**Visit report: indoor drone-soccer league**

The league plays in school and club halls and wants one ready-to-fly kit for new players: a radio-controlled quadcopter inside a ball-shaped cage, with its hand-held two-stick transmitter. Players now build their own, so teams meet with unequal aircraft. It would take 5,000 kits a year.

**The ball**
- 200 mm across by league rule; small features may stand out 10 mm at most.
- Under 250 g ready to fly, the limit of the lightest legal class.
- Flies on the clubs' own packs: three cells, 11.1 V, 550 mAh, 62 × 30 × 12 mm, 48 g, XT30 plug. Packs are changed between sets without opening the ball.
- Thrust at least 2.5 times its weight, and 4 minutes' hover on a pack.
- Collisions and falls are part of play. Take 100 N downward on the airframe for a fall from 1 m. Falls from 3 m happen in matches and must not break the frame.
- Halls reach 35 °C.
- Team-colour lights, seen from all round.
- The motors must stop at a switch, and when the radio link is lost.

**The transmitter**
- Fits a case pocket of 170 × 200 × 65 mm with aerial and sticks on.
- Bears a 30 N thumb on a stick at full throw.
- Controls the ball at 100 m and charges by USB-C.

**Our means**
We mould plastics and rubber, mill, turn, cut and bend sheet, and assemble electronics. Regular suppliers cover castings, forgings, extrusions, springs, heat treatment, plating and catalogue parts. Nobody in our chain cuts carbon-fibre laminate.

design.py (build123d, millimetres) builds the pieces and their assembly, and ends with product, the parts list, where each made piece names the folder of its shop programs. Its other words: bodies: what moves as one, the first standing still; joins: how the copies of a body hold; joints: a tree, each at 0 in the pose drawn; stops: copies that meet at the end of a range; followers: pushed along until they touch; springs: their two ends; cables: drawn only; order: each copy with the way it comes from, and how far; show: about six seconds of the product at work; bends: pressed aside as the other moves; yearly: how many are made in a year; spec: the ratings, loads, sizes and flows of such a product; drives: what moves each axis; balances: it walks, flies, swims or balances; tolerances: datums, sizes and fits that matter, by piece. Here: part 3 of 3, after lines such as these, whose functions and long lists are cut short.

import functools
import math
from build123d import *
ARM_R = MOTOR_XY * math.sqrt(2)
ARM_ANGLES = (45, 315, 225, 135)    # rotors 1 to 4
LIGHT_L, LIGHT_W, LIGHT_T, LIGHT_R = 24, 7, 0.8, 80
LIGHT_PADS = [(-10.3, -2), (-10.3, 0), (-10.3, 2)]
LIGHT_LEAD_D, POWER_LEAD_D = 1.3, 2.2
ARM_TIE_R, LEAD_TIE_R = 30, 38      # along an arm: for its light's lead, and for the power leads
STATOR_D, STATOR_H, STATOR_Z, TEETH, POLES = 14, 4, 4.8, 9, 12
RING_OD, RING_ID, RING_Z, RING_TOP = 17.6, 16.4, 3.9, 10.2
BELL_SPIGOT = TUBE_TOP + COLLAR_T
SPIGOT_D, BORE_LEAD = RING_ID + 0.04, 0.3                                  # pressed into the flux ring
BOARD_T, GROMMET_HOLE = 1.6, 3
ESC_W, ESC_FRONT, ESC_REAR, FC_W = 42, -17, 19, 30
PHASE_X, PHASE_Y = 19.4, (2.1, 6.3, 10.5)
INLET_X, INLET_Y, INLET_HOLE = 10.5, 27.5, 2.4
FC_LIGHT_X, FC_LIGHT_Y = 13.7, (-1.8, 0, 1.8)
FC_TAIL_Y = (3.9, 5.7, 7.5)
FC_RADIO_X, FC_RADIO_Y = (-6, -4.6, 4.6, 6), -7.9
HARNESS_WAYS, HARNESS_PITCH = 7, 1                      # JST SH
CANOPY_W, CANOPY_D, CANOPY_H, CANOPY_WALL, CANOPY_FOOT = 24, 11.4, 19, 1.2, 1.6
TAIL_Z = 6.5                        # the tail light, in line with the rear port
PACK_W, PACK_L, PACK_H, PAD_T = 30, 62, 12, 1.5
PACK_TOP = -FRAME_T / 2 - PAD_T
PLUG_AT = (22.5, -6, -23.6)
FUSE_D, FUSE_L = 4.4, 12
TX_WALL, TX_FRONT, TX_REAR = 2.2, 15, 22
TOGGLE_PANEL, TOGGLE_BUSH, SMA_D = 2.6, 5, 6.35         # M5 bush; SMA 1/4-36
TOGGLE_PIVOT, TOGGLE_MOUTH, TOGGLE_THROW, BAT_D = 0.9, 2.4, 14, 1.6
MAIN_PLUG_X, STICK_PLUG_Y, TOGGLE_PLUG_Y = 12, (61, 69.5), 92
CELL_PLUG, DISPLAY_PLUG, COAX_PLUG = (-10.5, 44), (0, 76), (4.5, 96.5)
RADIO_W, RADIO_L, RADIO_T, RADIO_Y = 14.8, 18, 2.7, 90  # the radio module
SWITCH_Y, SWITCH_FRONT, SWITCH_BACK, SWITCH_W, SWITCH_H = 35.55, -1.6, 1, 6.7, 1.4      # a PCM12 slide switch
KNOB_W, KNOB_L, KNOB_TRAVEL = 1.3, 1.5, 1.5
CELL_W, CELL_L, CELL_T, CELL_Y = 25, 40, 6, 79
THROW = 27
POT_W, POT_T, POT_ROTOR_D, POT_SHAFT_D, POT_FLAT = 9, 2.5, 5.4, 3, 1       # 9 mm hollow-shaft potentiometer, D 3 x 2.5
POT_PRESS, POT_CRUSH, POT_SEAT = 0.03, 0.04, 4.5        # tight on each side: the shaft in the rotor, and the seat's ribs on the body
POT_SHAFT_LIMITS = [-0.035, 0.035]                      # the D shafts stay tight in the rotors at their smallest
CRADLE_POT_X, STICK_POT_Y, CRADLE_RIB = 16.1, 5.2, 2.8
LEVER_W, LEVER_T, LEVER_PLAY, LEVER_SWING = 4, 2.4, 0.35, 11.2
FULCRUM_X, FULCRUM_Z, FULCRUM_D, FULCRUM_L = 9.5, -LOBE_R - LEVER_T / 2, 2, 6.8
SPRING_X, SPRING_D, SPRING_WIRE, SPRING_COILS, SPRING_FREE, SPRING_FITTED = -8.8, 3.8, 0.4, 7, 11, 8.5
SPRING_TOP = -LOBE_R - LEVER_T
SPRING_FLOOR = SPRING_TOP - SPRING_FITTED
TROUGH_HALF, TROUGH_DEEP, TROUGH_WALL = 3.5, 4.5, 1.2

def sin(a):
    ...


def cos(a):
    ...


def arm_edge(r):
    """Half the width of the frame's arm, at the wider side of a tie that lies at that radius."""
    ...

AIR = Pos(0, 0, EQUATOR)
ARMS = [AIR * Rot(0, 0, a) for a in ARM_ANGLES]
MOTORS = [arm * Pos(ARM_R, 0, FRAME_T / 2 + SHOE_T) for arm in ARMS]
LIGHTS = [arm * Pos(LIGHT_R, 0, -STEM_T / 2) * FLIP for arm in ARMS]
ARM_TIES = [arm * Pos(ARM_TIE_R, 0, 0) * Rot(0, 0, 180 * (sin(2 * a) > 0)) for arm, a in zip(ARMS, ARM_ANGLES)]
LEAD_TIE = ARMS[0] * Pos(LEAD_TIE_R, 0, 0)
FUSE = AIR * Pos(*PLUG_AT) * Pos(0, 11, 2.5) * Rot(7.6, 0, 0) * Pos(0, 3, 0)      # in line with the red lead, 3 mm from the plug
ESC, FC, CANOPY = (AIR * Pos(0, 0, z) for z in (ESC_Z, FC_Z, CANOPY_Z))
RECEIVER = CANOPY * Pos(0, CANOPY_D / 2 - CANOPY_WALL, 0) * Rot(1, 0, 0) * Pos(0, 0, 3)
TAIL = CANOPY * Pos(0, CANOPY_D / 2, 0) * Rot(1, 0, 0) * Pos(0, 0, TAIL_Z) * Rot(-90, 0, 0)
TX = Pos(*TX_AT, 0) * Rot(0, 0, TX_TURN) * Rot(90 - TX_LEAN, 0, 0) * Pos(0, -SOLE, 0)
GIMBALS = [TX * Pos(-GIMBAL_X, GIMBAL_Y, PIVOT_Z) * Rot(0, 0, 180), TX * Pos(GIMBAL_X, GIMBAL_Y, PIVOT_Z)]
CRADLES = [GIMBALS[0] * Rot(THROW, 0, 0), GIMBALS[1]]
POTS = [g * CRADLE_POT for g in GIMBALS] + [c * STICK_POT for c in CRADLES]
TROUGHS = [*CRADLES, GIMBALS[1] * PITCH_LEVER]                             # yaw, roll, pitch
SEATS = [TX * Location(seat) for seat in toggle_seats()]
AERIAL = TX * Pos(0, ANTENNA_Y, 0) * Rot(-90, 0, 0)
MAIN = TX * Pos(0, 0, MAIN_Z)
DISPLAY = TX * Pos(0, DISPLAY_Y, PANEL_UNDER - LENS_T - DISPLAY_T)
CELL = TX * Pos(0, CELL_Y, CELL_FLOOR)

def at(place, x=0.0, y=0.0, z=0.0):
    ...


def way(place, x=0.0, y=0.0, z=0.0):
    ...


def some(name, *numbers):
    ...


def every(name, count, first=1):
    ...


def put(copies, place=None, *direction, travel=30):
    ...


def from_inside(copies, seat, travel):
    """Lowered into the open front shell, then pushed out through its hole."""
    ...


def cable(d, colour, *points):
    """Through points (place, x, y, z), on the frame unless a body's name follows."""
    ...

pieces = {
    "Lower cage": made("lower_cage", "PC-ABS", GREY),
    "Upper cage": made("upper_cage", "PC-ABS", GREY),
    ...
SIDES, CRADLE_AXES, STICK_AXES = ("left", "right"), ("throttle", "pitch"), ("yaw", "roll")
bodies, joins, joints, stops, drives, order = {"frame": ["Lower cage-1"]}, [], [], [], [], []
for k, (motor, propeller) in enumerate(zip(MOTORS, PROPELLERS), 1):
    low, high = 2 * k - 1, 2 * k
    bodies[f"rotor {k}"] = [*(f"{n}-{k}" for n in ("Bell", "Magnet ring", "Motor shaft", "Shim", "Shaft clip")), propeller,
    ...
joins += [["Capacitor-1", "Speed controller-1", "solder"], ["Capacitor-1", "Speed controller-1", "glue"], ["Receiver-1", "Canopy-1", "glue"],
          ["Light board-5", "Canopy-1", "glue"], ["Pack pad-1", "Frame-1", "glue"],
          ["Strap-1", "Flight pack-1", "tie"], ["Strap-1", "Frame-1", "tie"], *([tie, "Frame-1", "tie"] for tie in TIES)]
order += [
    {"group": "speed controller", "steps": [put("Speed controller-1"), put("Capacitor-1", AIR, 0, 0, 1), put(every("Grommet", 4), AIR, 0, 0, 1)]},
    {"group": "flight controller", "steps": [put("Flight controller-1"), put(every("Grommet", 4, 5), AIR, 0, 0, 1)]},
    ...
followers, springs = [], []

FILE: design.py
for k, (side, gimbal, cradle_at) in enumerate(zip(SIDES, GIMBALS, CRADLES), 1):
    swing = [0, 2 * THROW] if side == "left" else [-THROW, THROW]
    bodies[f"{side} cradle"] = [f"Cradle-{k}", f"Cradle back-{k}", *some("Cradle screw", 2 * k - 1, 2 * k), f"Potentiometer-{k + 2}",
                                f"Potentiometer rotor-{k}", f"Centring spring-{k}"]
    bodies[f"{side} stick"] = [f"Stick block-{k}", f"Stick-{k}", f"Stick tip-{k}", f"Potentiometer rotor-{k + 2}"]
    joints += [{"name": CRADLE_AXES[k - 1], "type": "hinge", "on": "frame", "moves": f"{side} cradle", "at": at(gimbal), "axis": way(TX, 1), "range": swing,
                **({"holds_by": ["Friction leaf-1", "Cradle back-1"]} if side == "left" else {})},
               {"name": STICK_AXES[k - 1], "type": "hinge", "on": f"{side} cradle", "moves": f"{side} stick", "at": at(gimbal), "axis": way(cradle_at, 0, 1),
                "range": [-THROW, THROW]}]
    stops += [{"joint": CRADLE_AXES[k - 1], "at": end, "between": [f"Stick-{k}", f"Gimbal housing-{k}"]} for end in swing]
    stops += [{"joint": STICK_AXES[k - 1], "at": end, "between": [f"Stick-{k}", f"Cradle-{k}"]} for end in (-THROW, THROW)]
    # The stick is knurled. Each potentiometer's rotor is pressed on its D shaft, and its body between the ribs of its seat.
    joins += [[f"Stick-{k}", f"Stick block-{k}", "press"], [f"Potentiometer-{k}", f"Gimbal back-{k}", "press"],
              [f"Potentiometer-{k + 2}", f"Cradle back-{k}", "press"], [f"Potentiometer rotor-{k}", f"Cradle-{k}", "press"],
              [f"Potentiometer rotor-{k + 2}", f"Stick block-{k}", "press"]]
    if side == "left":
        upright = {"turn": {"at": at(gimbal), "axis": way(TX, 1), "angle": THROW}}
        closing = [put("Gimbal housing-1"), {**put("@left cradle", gimbal, 0, 0, -1, travel=40), **upright}, put("Gimbal back-1", gimbal, 0, 0, -1)]
        fittings = [put("Friction leaf-1", gimbal, 0, 0, -1), put(every("Leaf screw", 2), gimbal, 0, 0, -1)]
    else:
        closing = [put("Gimbal back-2"), put("Centring spring-3", gimbal, 0, 0, 1), put("Centring lever-3", gimbal, 0, 0, 1),
                   put("@right cradle", gimbal, 0, 0, 1), put("Gimbal housing-2", gimbal, 0, 0, 1, travel=40)]
        fittings = []
    order += [{"group": f"{side} stick", "steps": [put(f"Stick block-{k}"), put(f"Stick-{k}", cradle_at, 0, 0, 1),
                                                   put([f"Potentiometer-{k + 2}", f"Potentiometer rotor-{k + 2}"], cradle_at, 0, 1, 0)]},
              {"group": f"{side} cradle", "steps": [
                  put(f"Cradle back-{k}"), put(f"Centring spring-{k}", cradle_at, 0, 0, 1), put(f"Centring lever-{k}", cradle_at, 0, 0, 1),
                  put(f"@{side} stick", cradle_at, 0, 0, 1), put(f"Cradle-{k}", cradle_at, 0, 0, 1, travel=40),
                  put(some("Cradle screw", 2 * k - 1, 2 * k), cradle_at, 0, 0, -1), put([f"Potentiometer-{k}", f"Potentiometer rotor-{k}"], cradle_at, 1, 0, 0)]},
              {"group": f"{side} gimbal", "steps": [*closing, put(some("Housing screw", 2 * k - 1, 2 * k), gimbal, 0, 0, -1), *fittings]}]

for k, (trough, name, on, cam) in enumerate(zip(TROUGHS, ("yaw lever", "roll lever", "pitch lever"), ("left cradle", "right cradle", "frame"),
                                                ("Stick block-1", "Stick block-2", "Cradle-2")), 1):
    bodies[name] = [f"Centring lever-{k}"]
    joints.append({"name": name, "type": "hinge", "on": on, "moves": name, "at": at(trough, FULCRUM_X, 0, FULCRUM_Z), "axis": way(trough, 0, -1),
                   "range": [0, LEVER_SWING]})
    followers.append({"joint": name, "between": [f"Centring lever-{k}", cam], "toward": -1})
    springs.append({"copy": f"Centring spring-{k}", "from": [on, at(trough, SPRING_X, 0, SPRING_FLOOR)], "to": [name, at(trough, SPRING_X, 0, SPRING_TOP)]})

# ---- Switches
for k, (seat, name) in enumerate(zip(SEATS, ("mode toggle", "arming toggle", "light toggle", "buzzer toggle")), 1):
    pair = [f"Toggle lever-{k}", f"Toggle-{k}"]
    bodies[name] = pair[:1]
    joints.append({"name": name, "type": "hinge", "on": "frame", "moves": name, "at": at(seat, z=TOGGLE_PIVOT), "axis": way(seat, 0, 1),
                   "range": [-TOGGLE_THROW, TOGGLE_THROW], "holds_by": pair})
    stops += [{"joint": name, "at": end, "between": pair} for end in (-TOGGLE_THROW, TOGGLE_THROW)]
bodies["power knob"], pair = ["Power knob-1", "Power slider-1"], ["Power knob-1", "Power switch-1"]
joints.append({"name": "power", "type": "slide", "on": "frame", "moves": "power knob", "at": at(MAIN, 0, SWITCH_Y, BOARD_T + SWITCH_H / 2), "axis": way(TX, 1),
               "range": [-KNOB_TRAVEL, 0], "holds_by": pair})
stops += [{"joint": "power", "at": end, "between": ["Power slider-1", "Front shell-1"]} for end in (-KNOB_TRAVEL, 0)]

# Lens, display and cell are on double-sided tape
joins += [["Lens-1", "Front shell-1", "glue"], ["Display-1", "Lens-1", "glue"], ["Cell-1", "Rear shell-1", "glue"], ["Power switch-1", "Main board-1", "solder"]]
order += [
    {"group": "main board", "steps": [put("Main board-1"), put(["Power switch-1", "Power knob-1"], TX, 0, 0, 1)]},
    {"group": "back", "steps": [put("Rear shell-1"), put("Cell-1", TX, 0, 0, 1)]},
    {"group": "transmitter", "steps": [
        put("Front shell-1"), from_inside(["Aerial socket-1"], AERIAL, 10), put("Aerial nut-1", TX, 0, 1, 0),
        *(from_inside([f"Toggle-{k}", f"Toggle lever-{k}"], seat, 14) for k, seat in enumerate(SEATS, 1)),
        *(put(f"Toggle nut-{k}", seat, 0, 0, 1, travel=15) for k, seat in enumerate(SEATS, 1)),
        put("Lens-1", TX, 0, 0, -1), put("Display-1", TX, 0, 0, -1), put("Keypad-1", TX, 0, 0, -1), put("Power slider-1", TX, 0, 0, -1),
        put("@left gimbal", TX, 0, 0, -1, travel=45), put("@right gimbal", TX, 0, 0, -1, travel=45), put(every("Gimbal screw", 8), TX, 0, 0, -1),
        put("@main board", TX, 0, 0, -1), put(every("Board screw", 4), TX, 0, 0, -1),
        put("@back", TX, 0, 0, -1), put(every("Case screw", 6), TX, 0, 0, -1, travel=35), put("Antenna-1", TX, 0, 1, 0),
        *(put(f"Stick tip-{k}", cradle_at, 0, 0, 1) for k, cradle_at in enumerate(CRADLES, 1))]},
    put("@transmitter", AIR, 1, 0, 0, travel=60)]

# Aircraft rails
#   11.1 V, 5.2 A in the hover and 30 A at most: pack (41 A) -> XT30 (the isolator; 15 A without end, 30 A in bursts) ->
#   30 A fuse in the red lead -> two 18 AWG leads ->
#   shunt -> speed controller and its capacitor. The flight controller reads the shunt, and takes the throttle back to hold 30 A.
#   The fuse opens on a short; the flight controller watches the pack's voltage and sounds the buzzer.
#   Motors 1 to 4, 10 A peak each: a three-phase bridge each -> three phase wires along the arm. Back EMF stands for an encoder;
#   11.1 V, 0.9 A, four throttle signals and the current's reading: speed controller <-> seven-way harness <-> flight controller.
#   5 V, 2 A: the flight controller's converter -> buzzer, four light boards, and the tail light on a data line of its own.
#   Each light board's three cores are drawn as one lead
#   4.5 V, 1 A: the 5 V rail or USB, each through a diode -> receiver (four wires) and the 3.3 V regulator. USB feeds nothing else.
#   3.3 V, 0.6 A: that regulator -> processor and gyro.
#   The power leads leave the speed controller downward. They and the lights' leads are tied to the frame's arms, out of the blades' reach.
#   Stop: the arming toggle, or a lost link, makes the flight controller send zero throttle, and the bridges open.
# Transmitter rails
#   3.7 V, 0.2 A: cell (charged at 0.3 A from USB-C) -> slide switch -> 3.3 V regulator -> processor, 100 mW radio module, display,
#   four potentiometers and four toggles; a coaxial lead joins radio and aerial socket.
#   Each kind of lead has a plug of its own size: two ways for the cell, three for a potentiometer, four for the display, six for a shoulder's two toggles.
#   Every socket is on the board's open side. The display's lead comes round the board's top edge, and the cell's is long enough
#   to be plugged in with the rear shell lying beside the front one.
#   The three-core leads and the display's ribbon are each drawn as one, without their plugs
cables = []
for motor, a in zip(MOTORS, ARM_ANGLES):
    sx, sy = math.copysign(1, cos(a)), math.copysign(1, sin(a))
    for lane, y in zip((-1.3, 0, 1.3), PHASE_Y):
        v = lane * sx * sy
        cables.append(cable(1.1, "black", (motor, -5.3, v, STATOR_Z - 1.3), (motor, -7.5, v, 1.9), (motor, -12, v, 0.9), (motor, -19, v, 0.6),
                            (ESC, sx * (PHASE_X + 5), sy * (y + 2.5 + 0.3 * (PHASE_Y[2] - y)), BOARD_T + 0.4), (ESC, sx * PHASE_X, sy * y, BOARD_T + 0.6)))

for arm_at, light_at, tie_at, a in zip(ARMS, LIGHTS, ARM_TIES, ARM_ANGLES):
    sx, sy = math.copysign(1, cos(a)), math.copysign(1, sin(a))
    cables.append(cable(LIGHT_LEAD_D, "black", (light_at, *LIGHT_PADS[1], LIGHT_T + 0.6), (arm_at, ARM_R + 7, 0, -3.7), (arm_at, ARM_R - 9, 0, -3.7),
                        (arm_at, 39.5, -10.9 * sx * sy, -1.4), (tie_at, 0, arm_edge(ARM_TIE_R) + LIGHT_LEAD_D / 2, 0), (AIR, sx * 23.7, sy * 6.8, 3),
                        (AIR, sx * 22, sy * 2, 7.5), (FC, sx * 19, sy * 0.8, 0), (FC, sx * FC_LIGHT_X, sy * 0.7, BOARD_T + 0.7)))
cables.append(cable(1.3, "black", (TAIL, *LIGHT_PADS[1], LIGHT_T + 0.6), (CANOPY, -13.5, 7, TAIL_Z - 0.7), (CANOPY, -17, 6.4, 2.5),
                    (FC, -17, FC_TAIL_Y[1], BOARD_T + 1.6), (FC, -FC_LIGHT_X, FC_TAIL_Y[1], BOARD_T + 0.7)))
for k in range(HARNESS_WAYS):
    x = (k - (HARNESS_WAYS - 1) / 2) * HARNESS_PITCH
    cables.append(cable(0.8, ("red", "white", "white", "white", "white", "white", "#bfe3cf")[k], (ESC, x, ESC_FRONT, BOARD_T + 1.5), (ESC, x + 1, ESC_FRONT - 4, BOARD_T + 0.9),
                        (ESC, x + 2, ESC_FRONT - 8, BOARD_T + 3.6), (FC, x - 0.5, -FC_W / 2 - 6, BOARD_T + 1), (FC, x, -FC_W / 2, BOARD_T + 1.5)))
for x, colour in zip(FC_RADIO_X, ("yellow", "red", "black", "black")):
    cables.append(cable(0.7, colour, (FC, x, FC_RADIO_Y, BOARD_T), (CANOPY, x, FC_RADIO_Y, 6), (CANOPY, x, FC_RADIO_Y + 0.4, CANOPY_H - 0.5),
                        (CANOPY, x, -4.7, CANOPY_H + 2.3), (CANOPY, x, -1.9, CANOPY_H - 0.5), (CANOPY, x, -1.2, 15.5), (RECEIVER, x, -3, 9)))
# The receiver's aerial is a free quarter wave of 31 mm
cables.append(cable(0.9, "#e9c9c9", (RECEIVER, -3, -2, 11), (CANOPY, -4.6, -0.3, 16.5), (CANOPY, -5.4, -0.7, CANOPY_H + 0.6), (CANOPY, -9, -2.5, CANOPY_H + 3),
                    (CANOPY, -23, -13, CANOPY_H - 1.5)))
PLUG = AIR * Pos(*PLUG_AT)
TO_TIE = {"red": [(AIR, 12.6, 31.5, 0.8)], "black": [(AIR, -6.7, INLET_Y, 2.6), (AIR, 10.6, 29.2, -1.6)]}
FROM_TIE = {"red": [(AIR, 23.8, 41.8, -2.7), (AIR, 25.9, 41.3, -9.2)], "black": [(AIR, 24.2, 38.7, -2.9), (AIR, 27.8, 37.9, -11.2)]}
TO_PLUG = {"red": [(FUSE, 0, FUSE_L, 0)], "black": [(PLUG, 0, 30, -0.5), (PLUG, 0, 11, -2.5)]}
cables.append(cable(POWER_LEAD_D, "red", (FUSE, 0, 0, 0), (PLUG, 0, 11, 2.5)))
for s, colour in ((1, "red"), (-1, "black")):
    in_tie = (LEAD_TIE, 0, arm_edge(LEAD_TIE_R) + POWER_LEAD_D * (1 + s / 2), 0)
    cables.append(cable(POWER_LEAD_D, colour, (ESC, s * INLET_X, INLET_Y, 0), *TO_TIE[colour], in_tie, *FROM_TIE[colour],
                        *TO_PLUG[colour]))
    cables.append(cable(POWER_LEAD_D, colour, (AIR, PACK_W / 2, 5 - PACK_L / 2 + s, PACK_TOP - 4 + 1.2 * s), (AIR, 21, 1 - PACK_L / 2 + s, PACK_TOP - 6 + 1.2 * s),
                        (PLUG, 0.5, -27 + 2 * s, 7 + 2 * s), (PLUG, 0, -20 + s, 2.5 * s + 0.5), (PLUG, 0, -11, 2.5 * s)))

PLUG_TOP = -2.9
for k, (s, side) in enumerate(zip((-1, 1), SIDES)):
    gimbal, cradle_at, x = GIMBALS[k], CRADLES[k], s * MAIN_PLUG_X
    cables.append(cable(1.3, "yellow", (POTS[k], 1.25, 0, -6.5), (POTS[k], 0.5, 0, -10.5), (TX, s * 53, 55, -13.5), (TX, s * 42, 43, -14), (TX, s * 24, 46, -14),
                        (TX, s * 13, 56, -11), (MAIN, x, STICK_PLUG_Y[0], PLUG_TOP)))
    held, fork = f"{side} cradle", SPRING_FLOOR - TROUGH_WALL - 0.8
    cables.append(cable(1.3, "red", (POTS[k + 2], 1.25, 0, -6.5, held), (cradle_at, 0, 5, -11, held), (cradle_at, -2.5, 1, fork, held),
                        (cradle_at, SPRING_X + 2, 0, fork, held), (cradle_at, SPRING_X - 2, 0, fork, held), (TX, s * 22, 69, -16.5), (TX, s * 18.5, 77, -15),
                        (TX, s * 14, 75, -9), (MAIN, x, STICK_PLUG_Y[1], PLUG_TOP)))
    cables.append(cable(1.3, "red", (SEATS[2 * k], 0, 0, -TOGGLE_PANEL - 10.5), (TX, s * 31, 86.5, -5), (TX, s * 23, 89, -9.5), (TX, s * 15, 93, -8.5),
                        (MAIN, x, TOGGLE_PLUG_Y + 1.5, PLUG_TOP)))
    cables.append(cable(1.3, "yellow", (SEATS[2 * k + 1], 0, 0, -TOGGLE_PANEL - 10.5), (TX, s * 45, 81, -5), (TX, s * 37, 82, -11), (TX, s * 24, 84, -12.5),
                        (TX, s * 14.5, 88, -9), (MAIN, x, TOGGLE_PLUG_Y - 1.5, PLUG_TOP)))
for dx, colour in ((-0.5, "red"), (0.5, "black")):
    cables.append(cable(0.9, colour, (CELL, -9 + dx, -CELL_L / 2, CELL_T - 1.5), (TX, -11 + dx, 51, -17), (TX, -23, 42.5 + dx, -17), (TX, -38, 35 + dx, -16),
                        (TX, -49 + dx, 29, -12), (TX, -46 + dx, 26, -6), (TX, -36, 32 + dx, -6), (TX, -22, 39 + dx, -9), (TX, -13, 43 + dx, -8),
                        (MAIN, CELL_PLUG[0], CELL_PLUG[1] + dx, PLUG_TOP)))
cables.append(cable(1.1, "grey", (AERIAL, 0, 0, -TX_WALL - 4.5), (TX, 0, 101.5, -1), (TX, 0, 97, -4.5), (TX, -0.5, 89, -6.5), (TX, 3.5, 84.5, -6.5),
                    (TX, 7, 88.5, -5), (TX, 5.5, 93, -2.6), (MAIN, *COAX_PLUG, -RADIO_T - 0.5)))
cables.append(cable(0.3, "#c8862a", (DISPLAY, -5, 3, 0), (TX, -5, 100, 8), (TX, -5, 102.8, 2.4), (TX, -5, 100, -4), (TX, -5, 88, -9), (TX, -1, 78, -8),
                    (MAIN, *DISPLAY_PLUG, PLUG_TOP)))

# Limits of the press fits that carry a rotor's torque and a stick's angle
D_SHAFT_UNDER = -POT_SHAFT_D / 2 - POT_PRESS
tolerances = {"Bell": {"features": [{"at": [SPIGOT_D / 2, 0, (BELL_SPIGOT + RING_TOP) / 2], "size": "js7"}]},
              "Cradle": {"features": [{"at": [CRADLE_POT_X + POT_T / 2, 0, D_SHAFT_UNDER], "size": POT_SHAFT_LIMITS}]},
              "Stick block": {"features": [{"at": [0, STICK_POT_Y + POT_T / 2, D_SHAFT_UNDER], "size": POT_SHAFT_LIMITS}]}}

TURNS = 5 * 360
spin = lambda *shares: {f"rotor {k}": (-1) ** k * TURNS * share for k, share in enumerate(shares, 1)}
product = {
    "name": "Caged drone-soccer quadcopter with transmitter",
    "yearly": 5000,
    "pieces": pieces, "bodies": bodies, "joins": joins, "joints": joints, "stops": stops, "followers": followers, "springs": springs,
    "bends": [["Friction leaf-1", "Cradle back-1"]],
    "drives": drives, "balances": True, "cables": cables, "order": order, "tolerances": tolerances,
    "show": [{"move": {"throttle": 2 * THROW}, "seconds": 0.6}, {"move": {"arming toggle": TOGGLE_THROW}, "seconds": 0.3}, {"light": True, "seconds": 0.3},
             {"move": {"throttle": 15, **spin(1, 1, 1, 1)}, "seconds": 1.5},
             {"move": {"pitch": -20, **spin(2.2, 1.8, 1.8, 2.2)}, "seconds": 1.1, "steady": True},
             {"move": {"pitch": 0, "roll": 20, **spin(3, 2.6, 3, 3.4)}, "seconds": 1.1, "steady": True},
             {"move": {"roll": 0, "yaw": 20, **spin(4.2, 3.4, 4.2, 4.2)}, "seconds": 1.1, "steady": True},
             {"move": {"yaw": 0, "throttle": 0, **spin(5, 5, 5, 5)}, "seconds": 1}],
    "spec": {"grams": 379, "volts": 11.1, "mates": [["Frame-1", "holes 20"], ["Motor base-1", "PCD 9"]],
             # A thumb at full throw, and the airframe's share of a fall from 1 m
             "loads": [*({"joint": name, "newtons": 30} for name in CRADLE_AXES + STICK_AXES), {"on": "Frame-1", "newtons": 100, "way": [0, 0, -1]}]},
}
